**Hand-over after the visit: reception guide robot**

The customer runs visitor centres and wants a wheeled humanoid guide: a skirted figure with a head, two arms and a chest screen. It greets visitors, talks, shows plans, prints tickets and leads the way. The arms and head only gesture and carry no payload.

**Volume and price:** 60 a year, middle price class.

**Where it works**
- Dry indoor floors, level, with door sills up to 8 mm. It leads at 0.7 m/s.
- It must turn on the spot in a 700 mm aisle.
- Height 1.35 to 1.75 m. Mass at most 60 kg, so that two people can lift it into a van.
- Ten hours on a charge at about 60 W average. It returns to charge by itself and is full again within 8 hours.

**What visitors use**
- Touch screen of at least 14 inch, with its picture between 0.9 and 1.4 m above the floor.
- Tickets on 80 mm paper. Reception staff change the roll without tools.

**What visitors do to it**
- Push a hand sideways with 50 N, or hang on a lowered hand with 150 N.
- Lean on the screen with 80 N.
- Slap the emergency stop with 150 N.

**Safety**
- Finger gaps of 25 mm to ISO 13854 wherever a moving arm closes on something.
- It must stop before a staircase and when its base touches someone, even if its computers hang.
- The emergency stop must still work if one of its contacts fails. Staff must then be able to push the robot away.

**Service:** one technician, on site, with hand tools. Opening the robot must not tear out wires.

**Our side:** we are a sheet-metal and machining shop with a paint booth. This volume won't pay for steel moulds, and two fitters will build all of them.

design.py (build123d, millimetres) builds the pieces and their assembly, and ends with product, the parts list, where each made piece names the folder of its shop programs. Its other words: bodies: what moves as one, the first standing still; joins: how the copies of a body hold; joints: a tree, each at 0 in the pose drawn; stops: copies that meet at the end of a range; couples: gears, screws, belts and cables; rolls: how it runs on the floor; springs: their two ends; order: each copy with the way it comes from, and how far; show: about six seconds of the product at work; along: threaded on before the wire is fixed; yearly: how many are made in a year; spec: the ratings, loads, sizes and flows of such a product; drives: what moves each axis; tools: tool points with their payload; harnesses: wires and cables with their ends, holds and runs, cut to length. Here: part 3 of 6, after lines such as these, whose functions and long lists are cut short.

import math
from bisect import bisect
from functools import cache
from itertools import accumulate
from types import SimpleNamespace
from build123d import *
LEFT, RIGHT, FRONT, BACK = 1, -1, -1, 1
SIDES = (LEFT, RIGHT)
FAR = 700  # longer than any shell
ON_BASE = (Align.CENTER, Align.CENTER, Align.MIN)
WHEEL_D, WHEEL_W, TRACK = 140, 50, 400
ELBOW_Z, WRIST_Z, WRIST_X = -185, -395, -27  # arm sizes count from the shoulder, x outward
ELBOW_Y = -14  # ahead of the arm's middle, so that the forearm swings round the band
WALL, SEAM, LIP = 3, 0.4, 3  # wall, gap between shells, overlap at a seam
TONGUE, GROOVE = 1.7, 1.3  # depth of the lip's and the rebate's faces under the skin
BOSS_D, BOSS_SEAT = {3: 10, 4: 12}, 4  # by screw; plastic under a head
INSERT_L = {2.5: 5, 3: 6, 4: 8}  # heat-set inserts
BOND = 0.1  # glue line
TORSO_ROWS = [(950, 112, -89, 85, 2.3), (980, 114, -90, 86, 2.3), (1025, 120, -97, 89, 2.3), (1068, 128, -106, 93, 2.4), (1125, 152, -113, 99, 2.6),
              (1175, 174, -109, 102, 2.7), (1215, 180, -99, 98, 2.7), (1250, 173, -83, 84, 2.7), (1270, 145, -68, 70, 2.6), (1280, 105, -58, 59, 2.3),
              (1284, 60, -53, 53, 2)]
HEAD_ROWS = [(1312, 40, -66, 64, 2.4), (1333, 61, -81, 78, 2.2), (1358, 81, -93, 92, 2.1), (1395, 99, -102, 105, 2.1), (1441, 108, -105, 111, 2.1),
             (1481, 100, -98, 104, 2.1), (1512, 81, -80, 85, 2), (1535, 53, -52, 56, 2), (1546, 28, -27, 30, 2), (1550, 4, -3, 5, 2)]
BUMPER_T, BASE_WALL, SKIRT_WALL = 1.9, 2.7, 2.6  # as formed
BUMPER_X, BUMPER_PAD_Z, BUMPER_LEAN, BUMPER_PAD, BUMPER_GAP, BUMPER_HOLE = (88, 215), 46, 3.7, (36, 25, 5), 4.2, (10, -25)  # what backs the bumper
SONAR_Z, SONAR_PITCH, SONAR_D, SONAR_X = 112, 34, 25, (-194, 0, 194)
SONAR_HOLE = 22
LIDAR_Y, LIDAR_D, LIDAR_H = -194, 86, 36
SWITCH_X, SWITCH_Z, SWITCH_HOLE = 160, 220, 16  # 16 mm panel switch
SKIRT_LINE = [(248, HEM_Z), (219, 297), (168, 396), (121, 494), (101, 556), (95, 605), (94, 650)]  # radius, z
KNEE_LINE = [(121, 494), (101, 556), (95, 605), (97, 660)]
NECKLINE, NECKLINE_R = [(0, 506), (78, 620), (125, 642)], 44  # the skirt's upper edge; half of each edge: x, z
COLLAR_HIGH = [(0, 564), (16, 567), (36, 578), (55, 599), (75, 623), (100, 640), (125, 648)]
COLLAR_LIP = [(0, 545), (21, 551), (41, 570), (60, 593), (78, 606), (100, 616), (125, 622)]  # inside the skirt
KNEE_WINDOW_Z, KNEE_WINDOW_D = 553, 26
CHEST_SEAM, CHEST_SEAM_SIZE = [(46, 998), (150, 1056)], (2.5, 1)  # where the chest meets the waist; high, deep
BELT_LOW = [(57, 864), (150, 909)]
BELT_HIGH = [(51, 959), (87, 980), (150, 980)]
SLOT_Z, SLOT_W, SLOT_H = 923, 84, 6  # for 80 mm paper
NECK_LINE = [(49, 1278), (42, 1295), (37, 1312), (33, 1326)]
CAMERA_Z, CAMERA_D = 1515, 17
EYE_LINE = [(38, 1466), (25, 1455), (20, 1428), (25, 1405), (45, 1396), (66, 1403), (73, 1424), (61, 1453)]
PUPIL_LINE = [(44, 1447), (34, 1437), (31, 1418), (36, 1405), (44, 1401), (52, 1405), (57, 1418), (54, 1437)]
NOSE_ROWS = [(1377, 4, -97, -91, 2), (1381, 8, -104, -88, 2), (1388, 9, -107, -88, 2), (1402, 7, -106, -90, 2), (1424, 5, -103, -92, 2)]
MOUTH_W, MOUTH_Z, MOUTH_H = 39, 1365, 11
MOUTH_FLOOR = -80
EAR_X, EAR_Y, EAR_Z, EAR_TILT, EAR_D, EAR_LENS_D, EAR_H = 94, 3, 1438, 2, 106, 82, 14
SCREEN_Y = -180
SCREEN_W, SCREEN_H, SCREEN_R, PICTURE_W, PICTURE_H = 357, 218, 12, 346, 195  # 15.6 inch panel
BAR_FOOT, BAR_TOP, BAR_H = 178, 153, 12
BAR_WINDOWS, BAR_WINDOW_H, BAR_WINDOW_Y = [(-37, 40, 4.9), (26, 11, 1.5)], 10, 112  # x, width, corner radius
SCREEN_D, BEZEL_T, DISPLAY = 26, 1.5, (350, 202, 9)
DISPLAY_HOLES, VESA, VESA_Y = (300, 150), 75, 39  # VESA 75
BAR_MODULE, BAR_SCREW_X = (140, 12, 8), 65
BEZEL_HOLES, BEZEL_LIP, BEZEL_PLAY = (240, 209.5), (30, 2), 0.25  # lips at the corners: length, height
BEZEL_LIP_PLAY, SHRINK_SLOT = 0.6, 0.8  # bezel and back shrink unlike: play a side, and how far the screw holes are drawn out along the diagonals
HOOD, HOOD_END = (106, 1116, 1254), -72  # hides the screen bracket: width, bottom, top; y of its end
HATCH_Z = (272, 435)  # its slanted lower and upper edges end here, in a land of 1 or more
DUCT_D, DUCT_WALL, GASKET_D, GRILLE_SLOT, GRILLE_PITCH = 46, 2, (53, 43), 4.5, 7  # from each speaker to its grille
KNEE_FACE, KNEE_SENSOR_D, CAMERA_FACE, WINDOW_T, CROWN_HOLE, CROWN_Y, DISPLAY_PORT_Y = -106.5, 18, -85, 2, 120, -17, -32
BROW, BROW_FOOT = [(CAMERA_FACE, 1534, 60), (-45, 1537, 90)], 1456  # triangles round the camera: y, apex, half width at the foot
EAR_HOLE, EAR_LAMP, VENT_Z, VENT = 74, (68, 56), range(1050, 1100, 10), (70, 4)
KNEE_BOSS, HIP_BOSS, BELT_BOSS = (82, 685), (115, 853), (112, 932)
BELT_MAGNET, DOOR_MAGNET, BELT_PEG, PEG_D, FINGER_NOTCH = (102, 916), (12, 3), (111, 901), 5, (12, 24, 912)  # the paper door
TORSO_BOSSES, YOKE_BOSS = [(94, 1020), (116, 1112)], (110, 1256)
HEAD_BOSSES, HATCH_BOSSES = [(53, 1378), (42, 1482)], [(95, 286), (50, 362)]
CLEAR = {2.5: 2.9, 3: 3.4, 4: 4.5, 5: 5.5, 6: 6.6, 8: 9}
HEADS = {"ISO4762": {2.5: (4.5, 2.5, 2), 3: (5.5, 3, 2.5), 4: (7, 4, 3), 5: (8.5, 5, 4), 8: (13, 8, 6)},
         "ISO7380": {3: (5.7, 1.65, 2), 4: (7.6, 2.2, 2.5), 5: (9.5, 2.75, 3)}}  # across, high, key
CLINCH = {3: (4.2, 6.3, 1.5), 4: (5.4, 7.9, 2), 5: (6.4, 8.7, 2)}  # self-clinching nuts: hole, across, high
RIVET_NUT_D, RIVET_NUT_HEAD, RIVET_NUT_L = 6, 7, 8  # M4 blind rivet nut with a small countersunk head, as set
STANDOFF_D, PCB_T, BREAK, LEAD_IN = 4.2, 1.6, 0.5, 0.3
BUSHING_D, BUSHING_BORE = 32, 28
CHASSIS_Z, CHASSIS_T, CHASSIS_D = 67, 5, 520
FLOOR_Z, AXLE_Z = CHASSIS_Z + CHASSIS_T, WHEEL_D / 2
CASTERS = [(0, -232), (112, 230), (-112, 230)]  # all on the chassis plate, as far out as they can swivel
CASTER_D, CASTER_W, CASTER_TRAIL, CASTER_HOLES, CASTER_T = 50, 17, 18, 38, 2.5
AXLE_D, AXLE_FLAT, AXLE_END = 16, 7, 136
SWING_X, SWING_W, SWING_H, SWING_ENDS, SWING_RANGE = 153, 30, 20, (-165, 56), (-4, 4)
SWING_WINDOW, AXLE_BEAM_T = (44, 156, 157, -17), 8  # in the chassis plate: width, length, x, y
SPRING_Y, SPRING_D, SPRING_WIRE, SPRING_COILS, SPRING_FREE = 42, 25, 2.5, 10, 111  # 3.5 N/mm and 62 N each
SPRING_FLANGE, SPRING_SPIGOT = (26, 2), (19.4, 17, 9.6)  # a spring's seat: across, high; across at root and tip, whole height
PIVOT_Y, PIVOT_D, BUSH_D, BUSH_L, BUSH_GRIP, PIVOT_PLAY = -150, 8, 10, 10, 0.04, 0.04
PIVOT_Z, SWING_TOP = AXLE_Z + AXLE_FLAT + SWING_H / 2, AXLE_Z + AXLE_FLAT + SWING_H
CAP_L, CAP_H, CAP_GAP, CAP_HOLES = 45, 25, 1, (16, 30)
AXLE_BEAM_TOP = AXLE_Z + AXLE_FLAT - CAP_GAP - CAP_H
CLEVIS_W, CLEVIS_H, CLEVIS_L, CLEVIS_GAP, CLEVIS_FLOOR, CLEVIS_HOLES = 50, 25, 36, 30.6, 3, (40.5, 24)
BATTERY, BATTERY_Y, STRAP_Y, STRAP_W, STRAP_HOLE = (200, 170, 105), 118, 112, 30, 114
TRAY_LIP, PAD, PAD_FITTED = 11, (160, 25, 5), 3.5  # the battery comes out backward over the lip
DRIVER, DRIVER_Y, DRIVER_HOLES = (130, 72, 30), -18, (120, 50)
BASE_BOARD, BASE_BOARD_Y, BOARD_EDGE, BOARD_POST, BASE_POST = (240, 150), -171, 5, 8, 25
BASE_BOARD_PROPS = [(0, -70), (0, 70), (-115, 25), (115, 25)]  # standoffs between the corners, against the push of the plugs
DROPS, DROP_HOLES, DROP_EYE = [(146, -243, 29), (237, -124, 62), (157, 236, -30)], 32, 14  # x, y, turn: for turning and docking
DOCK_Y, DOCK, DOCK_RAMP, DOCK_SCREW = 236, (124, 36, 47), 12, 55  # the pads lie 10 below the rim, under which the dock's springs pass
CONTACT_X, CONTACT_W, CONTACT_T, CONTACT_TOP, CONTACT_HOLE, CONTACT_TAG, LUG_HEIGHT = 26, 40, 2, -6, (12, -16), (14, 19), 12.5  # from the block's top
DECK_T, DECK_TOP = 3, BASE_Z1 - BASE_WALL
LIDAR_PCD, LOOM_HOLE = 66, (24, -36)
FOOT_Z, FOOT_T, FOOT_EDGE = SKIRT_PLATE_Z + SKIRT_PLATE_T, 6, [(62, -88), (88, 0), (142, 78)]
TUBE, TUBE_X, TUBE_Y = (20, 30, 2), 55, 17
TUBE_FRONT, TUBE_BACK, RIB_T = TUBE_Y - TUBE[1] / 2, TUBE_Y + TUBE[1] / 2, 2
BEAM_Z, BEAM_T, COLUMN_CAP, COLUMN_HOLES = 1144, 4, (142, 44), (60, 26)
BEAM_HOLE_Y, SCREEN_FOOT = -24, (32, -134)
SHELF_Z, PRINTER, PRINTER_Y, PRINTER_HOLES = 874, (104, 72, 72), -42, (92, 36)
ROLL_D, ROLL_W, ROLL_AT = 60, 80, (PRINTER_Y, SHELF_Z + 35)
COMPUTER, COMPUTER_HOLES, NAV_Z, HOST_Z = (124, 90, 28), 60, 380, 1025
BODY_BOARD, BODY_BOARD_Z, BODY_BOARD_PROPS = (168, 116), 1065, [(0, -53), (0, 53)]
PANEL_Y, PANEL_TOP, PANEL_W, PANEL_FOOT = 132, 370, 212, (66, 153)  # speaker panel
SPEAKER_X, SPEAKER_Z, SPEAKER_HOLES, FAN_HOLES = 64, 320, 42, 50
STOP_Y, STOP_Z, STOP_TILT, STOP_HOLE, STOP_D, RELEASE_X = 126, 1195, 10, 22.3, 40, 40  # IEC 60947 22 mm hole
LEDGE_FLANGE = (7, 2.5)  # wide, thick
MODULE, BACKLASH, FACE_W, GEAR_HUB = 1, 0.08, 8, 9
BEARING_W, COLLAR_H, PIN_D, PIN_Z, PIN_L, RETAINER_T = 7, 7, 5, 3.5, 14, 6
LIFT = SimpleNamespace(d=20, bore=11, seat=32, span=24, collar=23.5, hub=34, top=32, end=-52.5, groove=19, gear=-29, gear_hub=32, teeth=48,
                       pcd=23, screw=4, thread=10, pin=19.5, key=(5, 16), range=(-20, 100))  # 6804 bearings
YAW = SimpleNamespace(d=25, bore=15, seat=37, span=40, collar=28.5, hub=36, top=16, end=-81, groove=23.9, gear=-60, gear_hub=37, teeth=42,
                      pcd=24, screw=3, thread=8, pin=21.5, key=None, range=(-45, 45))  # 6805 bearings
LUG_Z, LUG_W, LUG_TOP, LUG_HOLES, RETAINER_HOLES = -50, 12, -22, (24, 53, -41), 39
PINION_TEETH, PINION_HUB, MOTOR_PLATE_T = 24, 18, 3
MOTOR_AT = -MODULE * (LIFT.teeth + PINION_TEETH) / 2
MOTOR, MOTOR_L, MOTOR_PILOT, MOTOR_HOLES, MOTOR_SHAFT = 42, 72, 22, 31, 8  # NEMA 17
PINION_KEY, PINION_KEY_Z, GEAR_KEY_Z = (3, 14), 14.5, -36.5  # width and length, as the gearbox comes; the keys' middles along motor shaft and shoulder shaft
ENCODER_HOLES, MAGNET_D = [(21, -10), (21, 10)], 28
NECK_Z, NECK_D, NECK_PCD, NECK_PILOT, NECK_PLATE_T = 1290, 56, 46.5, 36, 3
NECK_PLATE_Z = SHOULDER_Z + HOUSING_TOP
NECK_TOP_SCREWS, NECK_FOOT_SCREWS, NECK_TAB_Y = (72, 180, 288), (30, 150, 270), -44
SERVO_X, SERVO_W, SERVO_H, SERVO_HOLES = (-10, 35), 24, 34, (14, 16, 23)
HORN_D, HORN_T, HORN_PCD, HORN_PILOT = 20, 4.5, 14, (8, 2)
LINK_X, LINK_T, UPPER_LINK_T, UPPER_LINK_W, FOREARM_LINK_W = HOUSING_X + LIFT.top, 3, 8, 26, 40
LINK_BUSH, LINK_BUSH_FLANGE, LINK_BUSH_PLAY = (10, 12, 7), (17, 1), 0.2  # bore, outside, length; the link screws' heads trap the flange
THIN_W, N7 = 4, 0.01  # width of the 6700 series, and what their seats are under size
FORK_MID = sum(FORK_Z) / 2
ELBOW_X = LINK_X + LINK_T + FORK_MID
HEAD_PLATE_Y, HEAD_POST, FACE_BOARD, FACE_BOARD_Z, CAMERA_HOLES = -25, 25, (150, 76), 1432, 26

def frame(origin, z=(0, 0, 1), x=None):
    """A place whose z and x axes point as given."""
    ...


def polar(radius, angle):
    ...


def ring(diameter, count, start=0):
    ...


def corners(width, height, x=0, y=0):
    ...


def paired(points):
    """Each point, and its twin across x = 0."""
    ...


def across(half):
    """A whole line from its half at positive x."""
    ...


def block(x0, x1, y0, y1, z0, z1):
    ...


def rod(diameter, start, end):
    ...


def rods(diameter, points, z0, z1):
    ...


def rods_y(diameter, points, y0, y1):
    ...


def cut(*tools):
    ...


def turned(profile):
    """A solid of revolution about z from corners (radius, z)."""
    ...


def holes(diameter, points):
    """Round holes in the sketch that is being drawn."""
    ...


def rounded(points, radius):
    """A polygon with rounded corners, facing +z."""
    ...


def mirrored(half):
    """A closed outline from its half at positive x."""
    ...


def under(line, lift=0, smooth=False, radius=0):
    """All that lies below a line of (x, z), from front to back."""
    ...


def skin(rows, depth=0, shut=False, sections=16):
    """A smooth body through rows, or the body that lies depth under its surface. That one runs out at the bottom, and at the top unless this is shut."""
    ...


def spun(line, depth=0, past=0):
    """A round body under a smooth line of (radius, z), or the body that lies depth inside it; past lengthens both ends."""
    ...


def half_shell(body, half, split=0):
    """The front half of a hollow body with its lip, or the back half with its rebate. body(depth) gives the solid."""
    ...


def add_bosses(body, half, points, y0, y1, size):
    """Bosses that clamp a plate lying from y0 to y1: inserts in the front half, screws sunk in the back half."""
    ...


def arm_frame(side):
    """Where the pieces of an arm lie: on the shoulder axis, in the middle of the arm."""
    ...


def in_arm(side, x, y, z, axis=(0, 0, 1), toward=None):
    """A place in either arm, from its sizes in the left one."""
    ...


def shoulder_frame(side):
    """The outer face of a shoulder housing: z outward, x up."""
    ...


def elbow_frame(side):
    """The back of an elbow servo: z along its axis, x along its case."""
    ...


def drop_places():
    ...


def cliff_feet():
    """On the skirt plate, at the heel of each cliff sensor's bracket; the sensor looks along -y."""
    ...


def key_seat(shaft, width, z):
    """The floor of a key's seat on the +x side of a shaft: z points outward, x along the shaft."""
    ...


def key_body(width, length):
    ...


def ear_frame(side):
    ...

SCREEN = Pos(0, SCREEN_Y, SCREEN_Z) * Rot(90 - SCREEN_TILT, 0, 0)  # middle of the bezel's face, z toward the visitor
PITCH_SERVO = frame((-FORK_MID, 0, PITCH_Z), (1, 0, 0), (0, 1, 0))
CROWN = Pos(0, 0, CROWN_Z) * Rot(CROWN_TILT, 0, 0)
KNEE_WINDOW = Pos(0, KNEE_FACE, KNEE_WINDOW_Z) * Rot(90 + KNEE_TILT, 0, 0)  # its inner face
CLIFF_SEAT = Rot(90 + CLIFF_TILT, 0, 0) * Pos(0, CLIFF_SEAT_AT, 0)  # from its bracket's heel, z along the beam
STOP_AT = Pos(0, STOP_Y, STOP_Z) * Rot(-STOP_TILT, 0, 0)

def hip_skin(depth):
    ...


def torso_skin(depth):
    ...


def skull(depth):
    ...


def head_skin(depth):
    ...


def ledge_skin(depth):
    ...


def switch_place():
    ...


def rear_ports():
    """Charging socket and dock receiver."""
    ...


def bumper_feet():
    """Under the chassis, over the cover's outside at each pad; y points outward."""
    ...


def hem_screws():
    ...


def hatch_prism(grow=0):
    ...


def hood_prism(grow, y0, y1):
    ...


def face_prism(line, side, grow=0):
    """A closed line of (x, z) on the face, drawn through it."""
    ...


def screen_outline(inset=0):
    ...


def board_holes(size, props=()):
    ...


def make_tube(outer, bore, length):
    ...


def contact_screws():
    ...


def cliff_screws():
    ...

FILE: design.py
# ==== Trunk shells

def make_skirt():
    with BuildPart() as skirt:
        add(spun(SKIRT_LINE) & under(across(NECKLINE), radius=NECKLINE_R))
        cut(spun(SKIRT_LINE, SKIRT_WALL, 10))
        cut(hatch_prism(), *rods_y(KNEE_WINDOW_D + 2, [(0, KNEE_WINDOW_Z)], -FAR, 0))
        with Locations(*hem_screws()):
            Hole(CLEAR[4] / 2, 6)
    return skirt.part


def make_service_hatch():
    """A duct takes the front of each cone to its grille, so that the skirt is the speakers' box."""
    speakers, seat = paired([(SPEAKER_X, SPEAKER_Z)]), PANEL_Y + RIB_T + PAD_FITTED
    with BuildPart() as hatch:
        add(spun(SKIRT_LINE) & hatch_prism(-0.8) & block(-FAR, FAR, -FAR, FAR, *HATCH_Z))
        cut(spun(SKIRT_LINE, WALL, 10))
        ducts = [rod(DUCT_D + 2 * DUCT_WALL, (x, seat, z), (x, FAR, z)) - rod(DUCT_D, (x, 0, z), (x, FAR, z)) for x, z in speakers]
        add(spun(SKIRT_LINE, GROOVE) & Compound(ducts))
        with BuildSketch(Plane.XZ.offset(-seat)), Locations(*speakers):  # flanges for the gaskets
            Circle(GASKET_D[0] / 2)
            Circle(GASKET_D[1] / 2, mode=Mode.SUBTRACT)
        extrude(amount=-DUCT_WALL)
        with BuildSketch(Plane.XZ):
            with Locations((0, SPEAKER_Z)), GridLocations(0, 8, 1, 7):
                SlotOverall(56, GRILLE_SLOT)
            for up in (GRILLE_PITCH * (k - 2.5) for k in range(6)):
                with Locations(*[(x, z + up) for x, z in speakers]):
                    SlotCenterToCenter(2 * math.sqrt((DUCT_D / 2 - 3) ** 2 - up ** 2), GRILLE_SLOT)
        extrude(amount=-FAR, mode=Mode.SUBTRACT)
        add_bosses(lambda depth: spun(SKIRT_LINE, depth), BACK, paired(HATCH_BOSSES), PANEL_Y, PANEL_Y + RIB_T, 4)
    return hatch.part


def make_knee_collar():
    """Caps the formed skirt's trimmed edge, centres the hips on it and holds the knee sensor."""
    low, high, window = across(NECKLINE), across(COLLAR_HIGH), [(0, KNEE_WINDOW_Z)]
    with BuildPart() as collar:
        add((spun(KNEE_LINE) & under(high, -SEAM, smooth=True)) - under(low, 2 * BOND, radius=NECKLINE_R))
        add((spun(SKIRT_LINE, WALL + SEAM, 10) & under(high, 6, smooth=True)) - under(across(COLLAR_LIP), smooth=True))
        cut(spun(SKIRT_LINE, 2 * WALL, 20))
        add(rods_y(KNEE_WINDOW_D + 1, window, KNEE_FACE - 5, KNEE_FACE + 21)[0] - block(-20, 20, -20, 20, 0, 20).moved(KNEE_WINDOW))
        add(rod(KNEE_SENSOR_D + 5, (0, 0, -16), (0, 0, -22)).moved(KNEE_WINDOW))
        for size, reach in ((KNEE_WINDOW_D + 0.4, 20), (KNEE_SENSOR_D + 2 * BOND, -40)):
            cut(rod(size, (0, 0, 0), (0, 0, reach)).moved(KNEE_WINDOW))
    return collar.part


def make_disc(diameter):
    with BuildPart() as disc:
        Cylinder(diameter / 2, WINDOW_T, align=ON_BASE)
    return disc.part


def make_knee_window():
    return make_disc(KNEE_WINDOW_D)


def make_hips(half):
    with BuildPart() as shell:
        add(half_shell(hip_skin, half) & under(across(BELT_LOW)))
        cut(under(across(COLLAR_HIGH), smooth=True), *rods_y(KNEE_WINDOW_D + 2, [(0, KNEE_WINDOW_Z)], -FAR, 0))
        add_bosses(hip_skin, half, paired([KNEE_BOSS, HIP_BOSS]), 0, RIB_T, 4)
    return shell.part


def make_belt(half):
    """Laps over the torso's lower edge. The front half is the paper door: it stands on two pegs, and pulls off its magnets by hand."""
    with BuildPart() as shell:
        add(half_shell(hip_skin, half) & under(across(BELT_HIGH)))
        cut(under(across(BELT_LOW), SEAM))
        cut(skin(TORSO_ROWS[:4], -0.6, sections=5))
        if half == FRONT:
            with BuildSketch(Plane.XZ):
                with Locations((0, SLOT_Z)):
                    SlotOverall(SLOT_W, SLOT_H)
            extrude(amount=FAR, mode=Mode.SUBTRACT)
            magnets, pegs = paired([BELT_MAGNET]), paired([BELT_PEG])
            add(hip_skin(GROOVE / 2) & Compound(rods_y(DOOR_MAGNET[0] + 4, magnets, 0, -FAR) + rods_y(PEG_D + 4, pegs, 0, -FAR)))
            peg = turned([(0, 0), (PEG_D / 2, 0), (PEG_D / 2, 4), (PEG_D / 2 - 1, 7), (0, 7)])
            add([peg.moved(frame((x, 0, z), (0, 1, 0))) for x, z in pegs])
            cut(*rods_y(DOOR_MAGNET[0] + 2 * BOND, magnets, 0, -DOOR_MAGNET[1]))
        else:
            with BuildSketch(Plane.YZ):
                with Locations((0, FINGER_NOTCH[2])):
                    RectangleRounded(2 * FINGER_NOTCH[0], FINGER_NOTCH[1], 6)
            extrude(amount=FAR, both=True, mode=Mode.SUBTRACT)
            add_bosses(hip_skin, half, paired([BELT_BOSS]), 0, RIB_T, 4)
    return shell.part


def make_torso(half):
    with BuildPart() as shell:
        add(half_shell(torso_skin, half))
        split(bisect_by=Plane.XY.offset(TORSO_ROWS[0][0] + SEAM), keep=Keep.TOP)
        cut(*rods(2 * NECK_LINE[0][0] - 1, [(0, 0)], NECK_LINE[0][1] - 5, NECK_Z),
            *[rod(LIFT.hub + 3, (0, 0, 0), (0, 0, LIFT.top)).moved(shoulder_frame(side)) for side in SIDES])
        seam = under(across(CHEST_SEAM), CHEST_SEAM_SIZE[0]) - under(across(CHEST_SEAM))
        cut(seam - torso_skin(CHEST_SEAM_SIZE[1]))
        if half == FRONT:
            cut(hood_prism(0.6, -FAR, 0))
        else:
            cut(ledge_skin(-SEAM))
            with BuildSketch(Plane.XZ):
                with Locations(*[(0, z) for z in VENT_Z]):
                    SlotOverall(*VENT)
            extrude(amount=-FAR, mode=Mode.SUBTRACT)
        add_bosses(torso_skin, half, paired(TORSO_BOSSES), TUBE_BACK, TUBE_BACK + RIB_T, 4)
        add_bosses(torso_skin, half, paired([YOKE_BOSS]), NECK_TAB_Y, NECK_TAB_Y + NECK_PLATE_T, 4)
    return shell.part


def make_stop_ledge():
    """Goes through the back shell from inside, and is bonded to it by its flange."""
    (reach, thick), seat = LEDGE_FLANGE, WALL + BOND
    with BuildPart() as ledge:
        add(ledge_skin(-reach) & torso_skin(seat))
        add(ledge_skin(0))
        cut(torso_skin(seat + thick), ledge_skin(WALL))
        for x, size in ((0, STOP_HOLE), (RELEASE_X, SWITCH_HOLE + 0.3)):
            cut(rod(size, (x, 0, 1), (x, 0, -WALL - 1)).moved(STOP_AT))
    return ledge.part


# ==== Screen

def make_screen_bezel():
    """The front frame with the sensor bar; its face is z = 0. Its pocket locates the display, and its corner lips enter the back."""
    rim, (width, height) = -BEZEL_T - DISPLAY[2], (size + 2 * BEZEL_PLAY for size in DISPLAY[:2])
    with BuildPart() as bezel:
        extrude(screen_outline(), rim)
        fillet(bezel.edges().group_by(Axis.Z)[-1], 1.5)
        with BuildSketch(Plane.XY.offset(-BEZEL_T)):
            add(screen_outline(2))
            Rectangle(BAR_FOOT, FAR, align=(Align.CENTER, Align.MIN), mode=Mode.INTERSECT)
            Rectangle(width, height)
        extrude(amount=-DISPLAY[2], mode=Mode.SUBTRACT)
        with BuildSketch(Plane.XY.offset(rim)):
            add(screen_outline(WALL + BEZEL_LIP_PLAY))
            Rectangle(FAR, height, mode=Mode.SUBTRACT)
            Rectangle(SCREEN_W - 2 * BEZEL_LIP[0], FAR, mode=Mode.SUBTRACT)
        extrude(amount=-BEZEL_LIP[1])
        cut(*rods(3.5, corners(*BEZEL_HOLES), rim, rim + INSERT_L[2.5] + 2))
        with BuildSketch(Plane.XY.offset(-BEZEL_T)):
            with Locations(*paired([(BAR_SCREW_X, BAR_WINDOW_Y)])):
                Circle(4)
                Circle(2, mode=Mode.SUBTRACT)
        extrude(amount=-INSERT_L[3] - 1)
        with BuildSketch():
            Rectangle(PICTURE_W, PICTURE_H)
            for x, width, radius in BAR_WINDOWS:
                with Locations((x, BAR_WINDOW_Y)):
                    RectangleRounded(width, BAR_WINDOW_H, radius)
        extrude(amount=-BEZEL_T, mode=Mode.SUBTRACT)
    return bezel.part


def make_screen_back():
    rim = -BEZEL_T - DISPLAY[2]
    with BuildPart() as back:
        extrude(Pos(0, 0, rim) * screen_outline(), -SCREEN_D - rim)
        fillet(back.edges().group_by(Axis.Z)[0], 5)
        extrude(Pos(0, 0, rim) * screen_outline(WALL), WALL - SCREEN_D - rim, mode=Mode.SUBTRACT)
        access = rods(11, paired([SCREEN_FOOT]), HOOD[1], BEAM_Z)  # for the two screws that hold the whole screen
        hood = hood_prism(0, SCREEN_Y, HOOD_END).cut(hood_prism(-WALL, SCREEN_Y, HOOD_END), *access).moved(SCREEN.inverse())
        add(hood & block(-FAR, FAR, -FAR, FAR, -FAR, -SCREEN_D))
        for size, boss, well, fixings in ((3, BOSS_D[3], 6.5, corners(*DISPLAY_HOLES)), (2.5, 8, 5.5, corners(*BEZEL_HOLES))):
            add(rods(boss, fixings, WALL - SCREEN_D + 1, rim) + rods(well + 2, fixings, WALL - SCREEN_D, rim))
            with Locations(*[frame((x, y, -SCREEN_D), (0, 0, -1)) for x, y in fixings]):
                CounterBoreHole(CLEAR[size] / 2, well / 2, SCREEN_D + rim - BOSS_SEAT)
            with BuildSketch(Plane.XY.offset(rim)), Locations(*[frame((x, y, 0), x=(x, y, 0)) for x, y in fixings]):
                SlotCenterToCenter(SHRINK_SLOT, CLEAR[size])
            extrude(amount=-BOSS_SEAT, mode=Mode.SUBTRACT)
        with BuildSketch(Plane.XY.offset(-SCREEN_D)):
            with Locations(*corners(VESA, VESA, 0, VESA_Y)):
                Circle(CLEAR[4] / 2)
            with Locations((0, DISPLAY_PORT_Y)):
                RectangleRounded(50, 22, 5)
        extrude(amount=WALL, mode=Mode.SUBTRACT)
    return back.part


# ==== Head

def make_neck_sleeve():
    seat = NECK_Z + RETAINER_T
    with BuildPart() as sleeve:
        add(spun(NECK_LINE))
        cut(spun(NECK_LINE, 2.5, 3))
        add(spun(NECK_LINE, 1) & block(-FAR, FAR, -FAR, FAR, seat, seat + WALL))
        cut(*rods(YAW.hub + 3, [(0, 0)], seat, seat + WALL), block(-PIN_D, PIN_D, -YAW.pin - 1, 0, seat, seat + WALL))  # the notch passes the stop pin
        cut(*rods(CLEAR[3], [polar(NECK_PCD / 2, a - 90) for a in NECK_TOP_SCREWS], seat, seat + WALL))
    return sleeve.part

def make_head(half):
    chin = HEAD_ROWS[0][0]
    with BuildPart() as shell:
        add(half_shell(head_skin, half))
        split(bisect_by=Plane.XY.offset(chin + SEAM), keep=Keep.TOP)
        with BuildSketch(Plane.XY.offset(chin)):
            SlotOverall(118, 78, rotation=90)  # room for the neck when the head nods
        extrude(amount=15, mode=Mode.SUBTRACT)
        cut(*[rod(EAR_HOLE, (0, 0, -5), (0, 0, 1)).moved(ear_frame(side)) for side in SIDES], rod(CROWN_HOLE, (0, CROWN_Y, -5), (0, CROWN_Y, 1)).moved(CROWN))
        if half == FRONT:
            cut(block(-FAR, FAR, 0, FAR, 0, 3 * FAR) & block(-200, 200, -200, 200, -WALL - 1, 1).moved(CROWN))  # no lip under the crown
            add(skin(NOSE_ROWS, sections=8) - skull(GROOVE))
            for side in SIDES:
                cut(face_prism(EYE_LINE, side, 0.2) - skull(TONGUE))
                cut(face_prism(EYE_LINE, side, -2.5))
            with BuildSketch(Plane.XZ.offset(-MOUTH_FLOOR), mode=Mode.PRIVATE) as lips:
                with BuildLine():
                    ThreePointArc((-MOUTH_W / 2, MOUTH_Z), (0, MOUTH_Z - MOUTH_H), (MOUTH_W / 2, MOUTH_Z))
                    ThreePointArc((MOUTH_W / 2, MOUTH_Z), (0, MOUTH_Z - 1), (-MOUTH_W / 2, MOUTH_Z))
                make_face()
                fillet(lips.vertices(), 1)
            add(skull(GROOVE) & block(-MOUTH_W / 2 - 2, MOUTH_W / 2 + 2, -FAR, MOUTH_FLOOR + 2, MOUTH_Z - MOUTH_H - 2, MOUTH_Z + 2))
            cut(Solid.extrude(lips.sketch.face(), (0, -50, 0)))
        add_bosses(head_skin, half, paired(HEAD_BOSSES), HEAD_PLATE_Y, HEAD_PLATE_Y + LINK_T, 3)
    return shell.part


def make_crown():
    """The cap with the camera's brow; its spigot drops into the head."""
    camera = [(0, CAMERA_Z)]
    with BuildPart() as crown:
        add(skull(0))
        add(Solid.make_loft([Plane.XZ.offset(-y) * rounded(mirrored([(0, apex), (half, BROW_FOOT)]), CAMERA_D / 2 + 3).outer_wire() for y, apex, half in BROW]))
        cut(skull(WALL))
        add(block(-200, 200, -200, 200, 2 * BOND, 100).moved(CROWN), mode=Mode.INTERSECT)
        spigot = turned([(CROWN_HOLE / 2 - r, z) for r, z in ((0.3, -WALL), (0.3, 60), (2.3, 60), (2.3, -WALL))]) - block(-26, 26, -FAR, FAR, -FAR, FAR)
        add(skull(GROOVE) & Compound(spigot.solids()).moved(CROWN * Pos(0, CROWN_Y, 0)))
        cut(*rods_y(CAMERA_D - 3, camera, CAMERA_FACE + WINDOW_T, -30), *rods_y(CAMERA_D + 2 * BOND, camera, -FAR, CAMERA_FACE + WINDOW_T))
    return crown.part


def make_camera_window():
    return make_disc(CAMERA_D)


@cache
def make_eye_ring(side):
    with BuildPart() as eye:
        add(skull(0) & face_prism(EYE_LINE, side))
        cut(skull(TONGUE - 2 * BOND), face_prism(PUPIL_LINE, side, BOND))
    return eye.part


def make_eye_lens(side):
    with BuildPart() as lens:
        add(skull(-0.5) & face_prism(PUPIL_LINE, side))
        cut(skull(TONGUE - 2 * BOND))
    return lens.part


def ear_dome():
    arc = Edge.make_tangent_arc((0, 0, EAR_H), (1, 0, 0), (EAR_D / 2, 0, 1))
    return Solid.revolve(Face(Wire([arc, *Wire.make_polygon([(EAR_D / 2, 0, 1), (EAR_D / 2, 0, 0), (0, 0, 0), (0, 0, EAR_H)], close=False).edges()])), 360, Axis.Z)


def make_ear_bezel():
    with BuildPart() as bezel:
        add(ear_dome())
        add(rods(EAR_HOLE - 0.6, [(0, 0)], -WALL, 0))
        cut(*rods(EAR_LAMP[0] + 2 * BOND, [(0, 0)], -WALL, 2), *rods(EAR_LENS_D + 4 * BOND, [(0, 0)], 2, EAR_H + 1))
    return bezel.part


def make_ear_lens():
    with BuildPart() as lens:
        add(ear_dome() & rod(EAR_LENS_D, (0, 0, 2), (0, 0, EAR_H + 1)))
        cut(ear_dome().moved(Pos(0, 0, -2)) & rod(EAR_LENS_D - 8, (0, 0, 0), (0, 0, EAR_H)))
    return lens.part


# ==== Circuit boards, bare

def make_board(size, props=()):
    with BuildPart() as board:
        with BuildSketch():
            Rectangle(*size)
            holes(3.2, board_holes(size, props))
        extrude(amount=PCB_T)
    return board.part


def make_base_board():
    return make_board(BASE_BOARD, BASE_BOARD_PROPS)


def make_body_board():
    return make_board(BODY_BOARD, BODY_BOARD_PROPS)


def make_face_board():
    return make_board(FACE_BOARD)


# ==== Bought parts

PLUGS = {"XT60": (15.5, 8.2, 8), "XT30": (10.2, 5.2, 6), "MR30": (11.7, 5.5, 6), "Micro-Fit 2x2": (6.9, 6.9, 6), "JST VH 2": (7.9, 8.5, 7),
         "JST EH 3": (9.5, 3.8, 4.5), "JST GH 3": (5, 4.2, 3), "JST GH 4": (6.2, 4.2, 3), "USB-A": (16, 8, 12), "USB-C": (12, 6.5, 6.5),
         "RJ45": (13.5, 13, 13), **{f"JST PH {n}": (2 * n + 1.8, 4.5, 4.5) for n in (2, 3, 4, 8)}}  # across, thick, deep
UP, DOWN, X, Y = Vector(0, 0, 1), Vector(0, 0, -1), Vector(1, 0, 0), Vector(0, 1, 0)
# The sockets of each unit: plug, middle of the mouth, way out, way of the row
SOCKETS = {
    "Battery": {"pack": ("XT60", (-80, -BATTERY[1] / 2, 70), -Y, X)},
    "Wheel driver": {"supply": ("XT30", (-20, -24, DRIVER[2]), UP, X), "bus": ("JST PH 3", (12, -24, DRIVER[2]), UP, X),
                     **{f"phases {side}": ("MR30", (side * 36, 8, DRIVER[2]), UP, Y) for side in SIDES},
                     **{f"sensors {side}": ("JST PH 8", (side * 36, 26, DRIVER[2]), UP, X) for side in SIDES}},
    "Sonar": {"port": ("JST PH 4", (0, 0, -20), DOWN, X)},
    "Drop sensor": {"port": ("JST PH 3", (0, 0, 14), UP, X)},
    "Cliff sensor": {"port": ("JST PH 3", (0, 0, 0), DOWN, X)},
    "Dock receiver": {"port": ("JST PH 3", (0, 0, -18), DOWN, X)},
    "Lidar": {"port": ("USB-C", (0, 0, 0), DOWN, X)},
    "Knee sensor": {"port": ("JST PH 4", (0, 0, -24), DOWN, X)},
    "Navigation computer": {"supply": ("Micro-Fit 2x2", (10, -COMPUTER[1] / 2, 16), -Y, X), "lidar": ("USB-A", (-22, -COMPUTER[1] / 2, 16), -Y, X),
                            "fan": ("JST PH 2", (34, -COMPUTER[1] / 2, 20), -Y, X), "net": ("RJ45", (-30, COMPUTER[1] / 2, 15), Y, X),
                            "knee": ("JST PH 4", (10, COMPUTER[1] / 2, 10), Y, X)},
    "Interaction computer": {"supply": ("Micro-Fit 2x2", (-20, -COMPUTER[1] / 2, 12), -Y, X), "screen": ("USB-C", (-28, COMPUTER[1] / 2, 18), Y, X),
                             "camera": ("JST PH 4", (0, COMPUTER[1] / 2, 22), Y, X), "net": ("RJ45", (24, 22, COMPUTER[2]), UP, X),
                             "sound": ("JST PH 4", (38, -10, COMPUTER[2]), UP, X), "printer": ("USB-A", (-24, -20, COMPUTER[2]), UP, X)},
    "Printer": {"data": ("USB-C", (-PRINTER[0] / 2, 4, 16), -X, Y), "supply": ("JST VH 2", (24, 22, PRINTER[2]), UP, X)},
    "Display": {"video": ("USB-C", (0, DISPLAY_PORT_Y, -DISPLAY[2] - 8), DOWN, X), "hub": ("JST GH 4", (60, 50, -DISPLAY[2]), DOWN, X)},
    "Sensor bar": {"port": ("JST GH 4", (48, 0, -BAR_MODULE[2] - 1), DOWN, X)},
    "Camera": {"port": ("JST GH 4", (0, -10, 4.5), -Y, X)},
    "Shoulder motor": {"port": ("JST PH 4", (0, 0, -MOTOR_L), DOWN, Y)},
    "Shoulder encoder": {"port": ("JST GH 3", (19, 0, -6), DOWN, Y)},
    "Servo": {"port": ("JST EH 3", (SERVO_X[1], 0, 9), X, Y)},
}


def cut_sockets(unit):
    for plug, mouth, out, row in SOCKETS[unit].values():
        width, thick, deep = (size + 0.4 for size in PLUGS[plug])
        cut(block(-width / 2, width / 2, -thick / 2, thick / 2, -deep, 0).moved(frame(mouth, out, row)))
        if plug in ("XT60", "USB-A", "RJ45"):
            add(block(-width / 3, width / 3, 0, 2, -deep, -1).moved(frame(mouth, out, row)))  # contact carrier


def hexagon(flats, z0, z1):
    return Solid.extrude(Face(Wire.make_polygon([(x, y, z0) for x, y in ring(flats / math.cos(math.pi / 6), 6)])), (0, 0, z1 - z0))


@cache
def make_screw(standard, size, length):
    r, tip = size / 2, min(0.12 * size, 0.6)
    with BuildPart() as screw:
        add(turned([(0, 0), (r, 0), (r, tip - length), (r - tip, -length), (0, -length)]))
        if standard == "ISO4026":
            cut(hexagon(size / 2, -size / 2, 0))
        else:
            head, height, key = HEADS[standard][size]
            Cylinder(head / 2, height, align=ON_BASE)
            rim = screw.edges().group_by(Axis.Z)[-1]
            fillet(rim, 0.85 * height) if standard == "ISO7380" else chamfer(rim, size / 10)
            cut(hexagon(key, 0.45 * height, height))
    return screw.part


def make_nut(size, flats, height):
    with BuildPart() as nut:
        add(hexagon(flats, 0, height))
        Hole(size / 2)
    return nut.part


def make_insert(size):
    with BuildPart() as insert:
        add(rod(size + 1, (0, 0, 0), (0, 0, -INSERT_L[size])))
        Hole(size / 2)
    return insert.part


def make_clip(groove, outside, thickness, mouth):
    with BuildPart() as clip:
        add(make_tube(outside, groove, thickness))
        cut(block(0, outside, -mouth / 2, mouth / 2, 0, thickness))
    return clip.part


def make_turned(profile):
    with BuildPart() as part:
        add(turned(profile))
    return part.part


def make_dowel(diameter, length):
    r = diameter / 2
    return make_turned([(0, 0), (r - 0.3, 0), (r, 0.3), (r, length - 0.3), (r - 0.3, length), (0, length)])


def make_clinch_nut(size):
    shank, body, height = CLINCH[size]
    return make_turned([(size / 2, -0.9), (shank / 2, -0.9), (shank / 2, 0), (body / 2, 0), (body / 2, height), (size / 2, height)])


def make_rivet_nut():
    """As set: its sleeve has folded out behind the tube's wall."""
    r, head, wall = RIVET_NUT_D / 2, RIVET_NUT_HEAD / 2, TUBE[2]
    return make_turned([(2, 0), (head, 0), (r, r - head), (r, -wall), (r + 1, -wall), (r + 1, -wall - 1), (r, -wall - 1), (r, -RIVET_NUT_L), (2, -RIVET_NUT_L)])


def make_bearing_inner(s):
    return make_tube(s.d + 3.8, s.d, BEARING_W)


def make_bearing_outer(s):
    shield, land, top = s.d / 2 + 1.95, s.seat / 2 - 1.9, BEARING_W
    return make_turned([(land, 0), (s.seat / 2, 0), (s.seat / 2, top), (land, top), (land, top - 0.3), (shield, top - 0.3), (shield, 0.3), (land, 0.3)])


def make_thin_inner(bore):
    return make_tube(bore + 2, bore, THIN_W)


def make_thin_outer(bore, outside, flange=None):
    shield, land = bore / 2 + 1.05, outside / 2 - 1
    with BuildPart() as outer:
        add(turned([(land, 0), (outside / 2, 0), (outside / 2, THIN_W), (land, THIN_W), (land, THIN_W - 0.3), (shield, THIN_W - 0.3), (shield, 0.3), (land, 0.3)]))
        if flange:
            add(make_tube(flange[0], outside, flange[1]))
    return outer.part


def make_cable_bushing(grip):
    """Two fingers snap out behind a plate of that thickness."""
    r, bore, end = BUSHING_D / 2, BUSHING_BORE / 2, -11
    with BuildPart() as bushing:
        add(turned([(bore + 1, 2), (r + 2, 2), (r + 2, 0), (r, 0), (r, end + 1), (bore + 1, end), (bore, end + 1), (bore, 1)]))
        add(turned([(r - 1, -grip), (r + 0.4, -grip), (r, -grip - 3), (r - 1, -grip - 3)]) & block(-FAR, FAR, -3, 3, end, 0))
        cut(*[block(-FAR, FAR, side * 3, side * 4, end, 0) for side in SIDES])
    return bushing.part


def make_link_bush():
    (bore, outside, length), (flange, thick) = LINK_BUSH, LINK_BUSH_FLANGE
    return make_turned([(bore / 2 + BREAK, 0), (flange / 2, 0), (flange / 2, -thick), (outside / 2, -thick), (outside / 2, -length), (bore / 2, -length), (bore / 2, -BREAK)])


def make_sonar_sleeve():
    """The sensor's can squeezes its wall by an eighth."""
    r, rim, lip, bore = SONAR_HOLE / 2 + 0.05, SONAR_D / 2, -BASE_WALL - 0.8, 7.6
    return make_turned([(bore, 1.5), (rim - 1, 1.5), (rim, 0.5), (rim, 0), (r, 0), (r, lip), (r + 0.8, lip), (r - 0.5, -7), (bore, -7)])


def make_pad(size):
    with BuildPart() as pad:
        Box(*size, align=(Align.CENTER, Align.CENTER, Align.MAX))
    return pad.part


def make_buffer(diameter, height):
    with BuildPart() as buffer:
        add(rod(diameter, (0, 0, 0), (0, 0, -height)))
    return buffer.part


def make_key(width, length):
    with BuildPart() as key:
        add(key_body(width, length))
    return key.part


def make_door_magnet():
    with BuildPart() as magnet:
        Cylinder(DOOR_MAGNET[0] / 2, DOOR_MAGNET[1], align=ON_BASE)
    return magnet.part


def make_sonar():
    with BuildPart() as sonar:
        add(rods(16, paired([(SONAR_PITCH / 2, 0)]), -12, 1))
        add(block(-28, 28, -11, 11, -20, -12))
        cut_sockets("Sonar")
    return sonar.part


def make_drop_sensor():
    with BuildPart() as sensor:
        with BuildSketch():
            SlotCenterToCenter(DROP_HOLES, 9)
            holes(CLEAR[3], paired([(DROP_HOLES / 2, 0)]))
        extrude(amount=2)
        Box(22, 16, 14, align=ON_BASE)
        add(rods(DROP_EYE - 2, [(0, 0)], -3, 0))
        cut_sockets("Drop sensor")
    return sensor.part


def make_cliff_sensor():
    with BuildPart() as sensor:
        with BuildSketch():
            SlotCenterToCenter(DROP_HOLES, 9)
            holes(CLEAR[3], paired([(DROP_HOLES / 2, 0)]))
        extrude(amount=2)
        Box(24, 20, 13, align=ON_BASE)
        cut(*rods(9, paired([(5.5, 0)]), 12, 13))  # the lenses
        cut_sockets("Cliff sensor")
    return sensor.part


def make_hub_stator():
    """z is the axle, pointing outward from the middle of the tyre; x points up."""
    end = AXLE_END - TRACK / 2
    with BuildPart() as stator:
        add([rod(AXLE_D, (0, 0, end), (0, 0, 21)), rod(100, (0, 0, -14), (0, 0, 14))])
        cut(block(AXLE_FLAT, AXLE_D, -AXLE_D, AXLE_D, end, SWING_X + SWING_W / 2 - TRACK / 2 + 0.2))
    return stator.part


def make_hub_wheel():
    half, seat = WHEEL_W / 2, AXLE_D / 2 + 0.03
    with BuildPart() as wheel:
        add(turned([(0, half - 1), (50, half - 1), (52, half), (WHEEL_D / 2, half), (WHEEL_D / 2, -half), (52, -half), (50, 1 - half), (seat, 1 - half),
                    (seat, -14.2), (50.5, -14.2), (50.5, 14.2), (seat, 14.2), (seat, 21.5), (0, 21.5)]))
        fillet(wheel.edges().filter_by(GeomType.CIRCLE).group_by(SortBy.RADIUS)[-1], 4)
    return wheel.part


def make_caster_plate():
    """Casters hang from z = 0."""
    with BuildPart() as plate:
        with BuildSketch():
            RectangleRounded(CASTER_HOLES + 12, CASTER_HOLES + 12, 5)
            holes(CLEAR[5], corners(CASTER_HOLES, CASTER_HOLES))
        extrude(amount=-CASTER_T)
        add(turned([(0, -CASTER_T), (17, -CASTER_T), (17, -7), (5, -7), (5, -12.2), (8, -12.2), (8, -14), (0, -14)]))
    return plate.part


def make_caster_fork():
    axle, inside = (CASTER_TRAIL, CASTER_D / 2 - CHASSIS_Z), CASTER_W / 2 + 0.3
    with BuildPart() as fork:
        add(turned([(5.05, -7.1), (18, -7.1), (18, -12.1), (5.05, -12.1)]))
        with BuildSketch(Plane.YZ.offset(inside), Plane.YZ.offset(-inside - 2)):
            add(rounded([(-13, -10), (13, -10), (axle[0] + 7, axle[1] - 6), (axle[0] - 5, axle[1] - 6)], 1.5))
        extrude(amount=2)
        add(rod(6, (-inside - 3.5, *axle), (inside + 3.5, *axle)))
    return fork.part


def make_caster_wheel():
    with BuildPart() as wheel:
        Cylinder(CASTER_D / 2, CASTER_W)
        fillet(wheel.edges().filter_by(GeomType.CIRCLE), 2.5)
        Hole(3.04)
    return wheel.part


def make_battery():
    with BuildPart() as battery:
        Box(*BATTERY, align=ON_BASE)
        fillet(battery.edges(), 4)
        cut_sockets("Battery")
    return battery.part


def make_wheel_driver():
    with BuildPart() as driver:
        with BuildSketch():
            RectangleRounded(*DRIVER[:2], 3)
            holes(CLEAR[4], corners(*DRIVER_HOLES))
        extrude(amount=3)
        Box(DRIVER_HOLES[0] - 14, *DRIVER[1:], align=ON_BASE)
        cut_sockets("Wheel driver")
    return driver.part


def make_lidar():
    with BuildPart() as lidar:
        Cylinder(LIDAR_D / 2, LIDAR_H, align=ON_BASE)
        chamfer(lidar.edges().group_by(Axis.Z)[-1], 1)
        cut(*rods(3, ring(LIDAR_PCD, 4, 45), 0, 7))
        cut_sockets("Lidar")
    return lidar.part


def make_power_switch():
    with BuildPart() as switch:
        Box(24, 18, 2.5, align=ON_BASE)
        Box(20, 14, 4, align=ON_BASE)
        add(rods(SWITCH_HOLE, [(0, 0)], -20, 0) + [block(x - 0.3, x + 0.3, -1.4, 1.4, -25, -20) for x in (-3, 3)])
    return switch.part


def make_charging_socket():
    with BuildPart() as socket:
        add(turned([(0, -14), (SWITCH_HOLE / 2, -14), (SWITCH_HOLE / 2, 0), (10, 0), (10, 2), (8, 2), (8, 6), (6.5, 6), (6.5, -4), (0, -4)]))
        add(rods(2, [(x, 0) for x in (-4, 0, 4)], -18, 3))
    return socket.part


def make_dock_receiver():
    with BuildPart() as receiver:
        add(turned([(0, -18), (SWITCH_HOLE / 2, -18), (SWITCH_HOLE / 2, 0), (10, 0), (10, 1.5), (6, 4), (0, 4)]))
        cut_sockets("Dock receiver")
    return receiver.part


def make_stop_button():
    with BuildPart() as button:
        add(turned([(0, -26), (11, -26), (11, 0), (19.5, 0), (19.5, 9), (9, 9), (9, 15), (STOP_D / 2, 15), (STOP_D / 2, 25), (0, 25)]))
        fillet(button.edges().group_by(Axis.Z)[-1], 7)
        add([block(x - 0.3, x + 0.3, -1.4, 1.4, -31, -26) for x in (-7.5, -2.5, 2.5, 7.5)])
    return button.part


def make_release_button():
    with BuildPart() as button:
        add(turned([(0, -20), (SWITCH_HOLE / 2, -20), (SWITCH_HOLE / 2, 0), (10, 0), (10, 2), (6.5, 2), (6.5, 4), (0, 4)]))
        add([block(x - 0.3, x + 0.3, -1.4, 1.4, -25, -20) for x in (-3, 3)])
    return button.part


def make_knee_sensor():
    with BuildPart() as sensor:
        add(rods(KNEE_SENSOR_D, [(0, 0)], -24, 0))
        cut_sockets("Knee sensor")
    return sensor.part


def make_computer(unit):
    with BuildPart() as computer:
        with BuildSketch():
            RectangleRounded(COMPUTER[0], COMPUTER[1] - 10, 3)
            holes(CLEAR[4], corners(2 * TUBE_X, COMPUTER_HOLES))
        extrude(amount=RIB_T)
        Box(2 * TUBE_X - 14, *COMPUTER[1:], align=ON_BASE)
        cut_sockets(unit)
    return computer.part


def make_speaker():
    with BuildPart() as speaker:
        with BuildSketch():
            RectangleRounded(SPEAKER_HOLES + 10, SPEAKER_HOLES + 10, 5)
            holes(CLEAR[3], corners(SPEAKER_HOLES, SPEAKER_HOLES))
        extrude(amount=3)
        add([turned([(0, 3), (24, 3), (14, 14), (18, 14), (18, 26), (0, 26)]), block(-7, 7, 18, 26, 3, 9)])
        add([block(x - 1.4, x + 1.4, 26, 31, 5.7, 6.3) for x in (-4, 4)])
        cut(turned([(0, 0), (22, 0), (7, 9), (0, 6)]))
    return speaker.part


def make_fan():
    with BuildPart() as fan:
        with BuildSketch():
            RectangleRounded(FAN_HOLES + 10, FAN_HOLES + 10, 4)
            holes(57, [(0, 0)])
            holes(CLEAR[3], corners(FAN_HOLES, FAN_HOLES))
            Circle(13)
            with PolarLocations(20, 7):
                Rectangle(18, 2)
        extrude(amount=15)
    return fan.part


def printer_catches(start=-22, inside=0.5):
    return [block(side * (PRINTER[0] / 2 - inside), side * (PRINTER[0] / 2 + 1.5), start, -18, 50, 62) for side in SIDES]


def make_printer():
    """The roll drops in from the front; shutting the lid threads the paper."""
    middle = ROLL_AT[1] - SHELF_Z + 1
    with BuildPart() as printer:
        Box(*PRINTER, align=ON_BASE)
        with BuildSketch(Plane.YZ):
            with Locations((-ROLL_D / 2, middle)):
                SlotCenterToCenter(ROLL_D, ROLL_D + 2)
        extrude(amount=ROLL_W / 2 + 0.5, both=True, mode=Mode.SUBTRACT)
        cut(*rods(3, corners(*PRINTER_HOLES), 0, 7), *printer_catches())
        cut_sockets("Printer")
    return printer.part


def make_printer_lid():
    """With platen, paper mouth, release button and two catches."""
    (width, depth, height), mouth = PRINTER, SLOT_Z - SHELF_Z
    with BuildPart() as lid:
        add(block(-width / 2, width / 2, -depth / 2 - 4, -depth / 2, 0, height))
        add(block(-SLOT_W / 2 - 2, SLOT_W / 2 + 2, -depth / 2 - 16, -depth / 2, mouth - 5, mouth + 5))
        add(block(-12, 12, -depth / 2 - 8, -depth / 2, mouth + 10, mouth + 18))
        add(printer_catches() + printer_catches(-depth / 2 - 4, 0))
        cut(block(-SLOT_W / 2, SLOT_W / 2, -depth, 0, mouth - 1, mouth + 1))
    return lid.part


def make_display():
    with BuildPart() as display:
        with BuildSketch():
            RectangleRounded(*DISPLAY[:2], 2)
        extrude(amount=-DISPLAY[2])
        add(block(-45, 45, DISPLAY_PORT_Y - 30, DISPLAY_PORT_Y + 30, -DISPLAY[2] - 8, -DISPLAY[2]))  # its driver board's can
        cut(*rods(3, corners(*DISPLAY_HOLES), -DISPLAY[2], 5 - DISPLAY[2]))
        cut_sockets("Display")
    return display.part


def make_sensor_bar():
    """Its two dark windows stand in the bezel's openings."""
    width, height, depth = BAR_MODULE
    with BuildPart() as bar:
        add(block(5 - BAR_SCREW_X, BAR_SCREW_X - 5, -height / 2, height / 2, -depth, 0))
        add(block(-width / 2, width / 2, -height / 2, height / 2, -depth - 1, -INSERT_L[3] - 1))
        cut(*rods(CLEAR[3], paired([(BAR_SCREW_X, 0)]), -FAR, 0))
        with BuildSketch():
            for x, window, radius in BAR_WINDOWS:
                with Locations((x, 0)):
                    RectangleRounded(window - 0.5, BAR_WINDOW_H - 0.5, radius - 0.25)
        extrude(amount=BEZEL_T)
        cut_sockets("Sensor bar")
    return bar.part


def make_camera():
    with BuildPart() as camera:
        with BuildSketch():
            RectangleRounded(CAMERA_HOLES + 8, 20, 3)
            holes(CLEAR[3], paired([(CAMERA_HOLES / 2, 0)]))
        extrude(amount=PCB_T)
        Box(16, 20, 8, align=ON_BASE)
        Cylinder(6, HEAD_PLATE_Y + LINK_T - HEAD_POST - CAMERA_FACE - WINDOW_T - 2, align=ON_BASE)
        cut_sockets("Camera")
    return camera.part


def make_shoulder_motor():
    with BuildPart() as motor:
        with BuildSketch() as face:
            Rectangle(MOTOR, MOTOR)
            chamfer(face.vertices(), 3)
        extrude(amount=-MOTOR_L)
        cut(turned([(MOTOR / 2 - 3, -8), (MOTOR, -8), (MOTOR, -32), (MOTOR / 2 - 3, -32)]))  # the round planetary stage
        Cylinder(MOTOR_PILOT / 2, 2, align=ON_BASE)
        cut(*rods(MOTOR_SHAFT + 0.06, [(0, 0)], -12.1, 2), *rods(3, corners(MOTOR_HOLES, MOTOR_HOLES), -6, 0))
        cut_sockets("Shoulder motor")
    return motor.part


def make_motor_shaft():
    with BuildPart() as shaft:
        add(rods(MOTOR_SHAFT - 0.02, [(0, 0)], -12, 23))
        cut(key_body(*PINION_KEY).moved(key_seat(MOTOR_SHAFT, PINION_KEY[0], PINION_KEY_Z)))
    return shaft.part


def make_shoulder_encoder():
    """The read head; its origin lies on the shaft's axis."""
    with BuildPart() as head:
        add([block(16, 25, -14, 14, -3, 0), block(10, 25, -6, 6, -6, 0)])
        cut(*rods(CLEAR[3], ENCODER_HOLES, -3, 0))
        cut_sockets("Shoulder encoder")
    return head.part


def servo_threads():
    """From and to, for each M3 hole of the case."""
    return ([((x, y, 0), (x, y, 6)) for x, y in corners(*SERVO_HOLES) + [(0, 0)]] + [((x, y, SERVO_H), (x, y, SERVO_H - 6)) for x, y in corners(*SERVO_HOLES)]
            + [((SERVO_X[0], 0, FORK_MID), (SERVO_X[0] + 5, 0, FORK_MID))])


def make_servo():
    with BuildPart() as servo:
        with BuildSketch():
            with Locations((sum(SERVO_X) / 2, 0)):
                RectangleRounded(SERVO_X[1] - SERVO_X[0], SERVO_W, 3)
        extrude(amount=SERVO_H)
        cut(*rods(HORN_D - 0.9, [(0, 0)], SERVO_H - 4.1, SERVO_H), *[rod(3, *thread) for thread in servo_threads()])
        cut_sockets("Servo")
    return servo.part


def make_servo_horn():
    with BuildPart() as horn:
        add(rods(HORN_D - 1, [(0, 0)], SERVO_H - 4, SERVO_H + 0.2) + rods(HORN_D, [(0, 0)], SERVO_H + 0.2, SERVO_H + HORN_T))
        cut(*rods(3, ring(HORN_PCD, 4, 45), SERVO_H - 3.6, SERVO_H + HORN_T))
        with Locations((0, 0, SERVO_H + HORN_T)):
            Hole(HORN_PILOT[0] / 2, HORN_PILOT[1] + 0.5)
    return horn.part


# ==== Where every copy lies

FLIP = Rot(180, 0, 0)


def from_above(points, z, within=Pos()):
    return [within * Pos(x, y, z) for x, y in points]


def from_below(points, z, within=Pos()):
    return [within * Pos(x, y, z) * FLIP for x, y in points]


def facing(half, points, y):
    """Places at (x, z) whose own z points to the front or the back, and whose own y points up."""
    return [frame((x, y, z), (0, half, 0), (-half, 0, 0)) for x, z in points]


def in_arms(points, y):
    return [in_arm(side, x, y, z, (0, 1, 0)) for side in SIDES for x, z in points]


def each(frames, places):
    return [outer * inner for outer in frames for inner in places]


SHOULDERS = [shoulder_frame(side) for side in SIDES]
FORK_SERVOS = [elbow_frame(LEFT), elbow_frame(RIGHT), PITCH_SERVO]
FORKS = [*FORK_SERVOS[:2], PITCH_SERVO * Rot(0, 0, -90)]
HUBS = [frame((side * TRACK / 2, 0, AXLE_Z), (side, 0, 0), UP) for side in SIDES]
PIVOTS = [frame((side * SWING_X, PIVOT_Y, PIVOT_Z), (side, 0, 0), DOWN) for side in SIDES]
HALF_TOOTH = Rot(0, 0, 180 / PINION_TEETH)
MOTOR_FACE, SET_SCREW_Z = LUG_Z - MOTOR_PLATE_T, -FACE_W - GEAR_HUB / 2
BASE_BOARD_AT = Pos(0, BASE_BOARD_Y, CHASSIS_Z + BASE_POST)
BODY_BOARD_AT, TRAY_AT = (facing(BACK, [(0, BODY_BOARD_Z)], y)[0] for y in (TUBE_BACK + BOARD_POST, TUBE_BACK))
FACE_BOARD_AT, CAMERA_AT = facing(FRONT, [(0, FACE_BOARD_Z), (0, CAMERA_Z)], HEAD_PLATE_Y + LINK_T - HEAD_POST)
NAV_AT, HOST_AT = facing(BACK, [(0, NAV_Z)], TUBE_BACK)[0], facing(FRONT, [(0, HOST_Z)], TUBE_FRONT)[0]
*SPEAKERS, FAN_AT = facing(FRONT, [(SPEAKER_X, SPEAKER_Z), (-SPEAKER_X, SPEAKER_Z), (0, SPEAKER_Z)], PANEL_Y)
SPRING_SEATS = from_above(paired([(SWING_X, SPRING_Y)]), SWING_TOP) + from_below(paired([(SWING_X, SPRING_Y)]), DECK_TOP - DECK_T)
CLIFF_BRACKETS = each([Pos(0, 0, FOOT_Z)], cliff_feet())
CLIFF_SENSORS = each(CLIFF_BRACKETS, [CLIFF_SEAT])
GUARDS = [arm_frame(side) * Pos(side * ELBOW_X, ELBOW_Y, ELBOW_Z) for side in SIDES]
MOTOR_SHAFTS = each(SHOULDERS, [Pos(MOTOR_AT, 0, MOTOR_FACE) * HALF_TOOTH])
PORTS = [place * Pos(0, 0, 2 * BOND) for place in (switch_place(), *rear_ports())]
LUGS, CONTACT_Y = paired([(CONTACT_X, CHASSIS_Z + LUG_HEIGHT)]), DOCK_Y - DOCK[1] / 2
CONTACT_SCREWS = [(x, CHASSIS_Z + z) for x, z in contact_screws()]
DROP_SENSORS = each([Pos(0, 0, FLOOR_Z)], drop_places())
FOOT_TOP, BEAM_TOP, NECK_PLATE_TOP = FOOT_Z + FOOT_T, BEAM_Z + BEAM_T, NECK_PLATE_Z + NECK_PLATE_T
HAND_NAMES, HALF_NAMES = {LEFT: "Left", RIGHT: "Right"}, {FRONT: "front", BACK: "back"}

# Standard, size, length, places. All that go into metal get medium threadlocker, except those of covers and terminals
SCREWS = {
    "Caster screw": ("ISO7380", 5, 8, from_below([p for at in CASTERS for p in corners(CASTER_HOLES, CASTER_HOLES, *at)], CHASSIS_Z - CASTER_T)),
    "Pivot block screw": ("ISO4762", 5, 30, each(from_above(paired([(SWING_X, PIVOT_Y)]), FLOOR_Z), from_above(corners(*CLEVIS_HOLES), CLEVIS_H))),
    "Axle screw": ("ISO4762", 5, 35, each(from_above(paired([(SWING_X, 0)]), SWING_TOP), from_above(corners(*CAP_HOLES), 0))),
    "Axle beam screw": ("ISO4762", 5, 16, from_below(paired(corners(*CAP_HOLES, SWING_X)), AXLE_BEAM_TOP - AXLE_BEAM_T)),
    "Lower seat screw": ("ISO4762", 4, 16, each(SPRING_SEATS[:2], [Pos(0, 0, SPRING_SPIGOT[2])])),
    "Upper seat screw": ("ISO4762", 4, 12, each(SPRING_SEATS[2:], [Pos(0, 0, SPRING_SPIGOT[2])])),
    "Cliff bracket screw": ("ISO4762", 4, 6, from_above(cliff_screws(), FOOT_Z + RIB_T)),
    "Cliff sensor screw": ("ISO4762", 3, 6, each(CLIFF_SENSORS, from_above(paired([(DROP_HOLES / 2, 0)]), 2))),
    "Bumper screw": ("ISO4762", 4, 8, each(bumper_feet(), from_below(paired([BUMPER_HOLE]), -LINK_T))),
    "Strap screw": ("ISO4762", 5, 10, from_above(paired([(STRAP_HOLE, STRAP_Y)]), FLOOR_Z + 2 * RIB_T)),
    "Driver screw": ("ISO4762", 4, 8, from_above(corners(*DRIVER_HOLES, 0, DRIVER_Y), FLOOR_Z + 3)),
    "Base board screw": ("ISO7380", 3, 6, from_above(board_holes(BASE_BOARD, BASE_BOARD_PROPS), PCB_T, BASE_BOARD_AT)),
    "Drop sensor screw": ("ISO4762", 3, 6, each(DROP_SENSORS, from_above(paired([(DROP_HOLES / 2, 0)]), 2))),
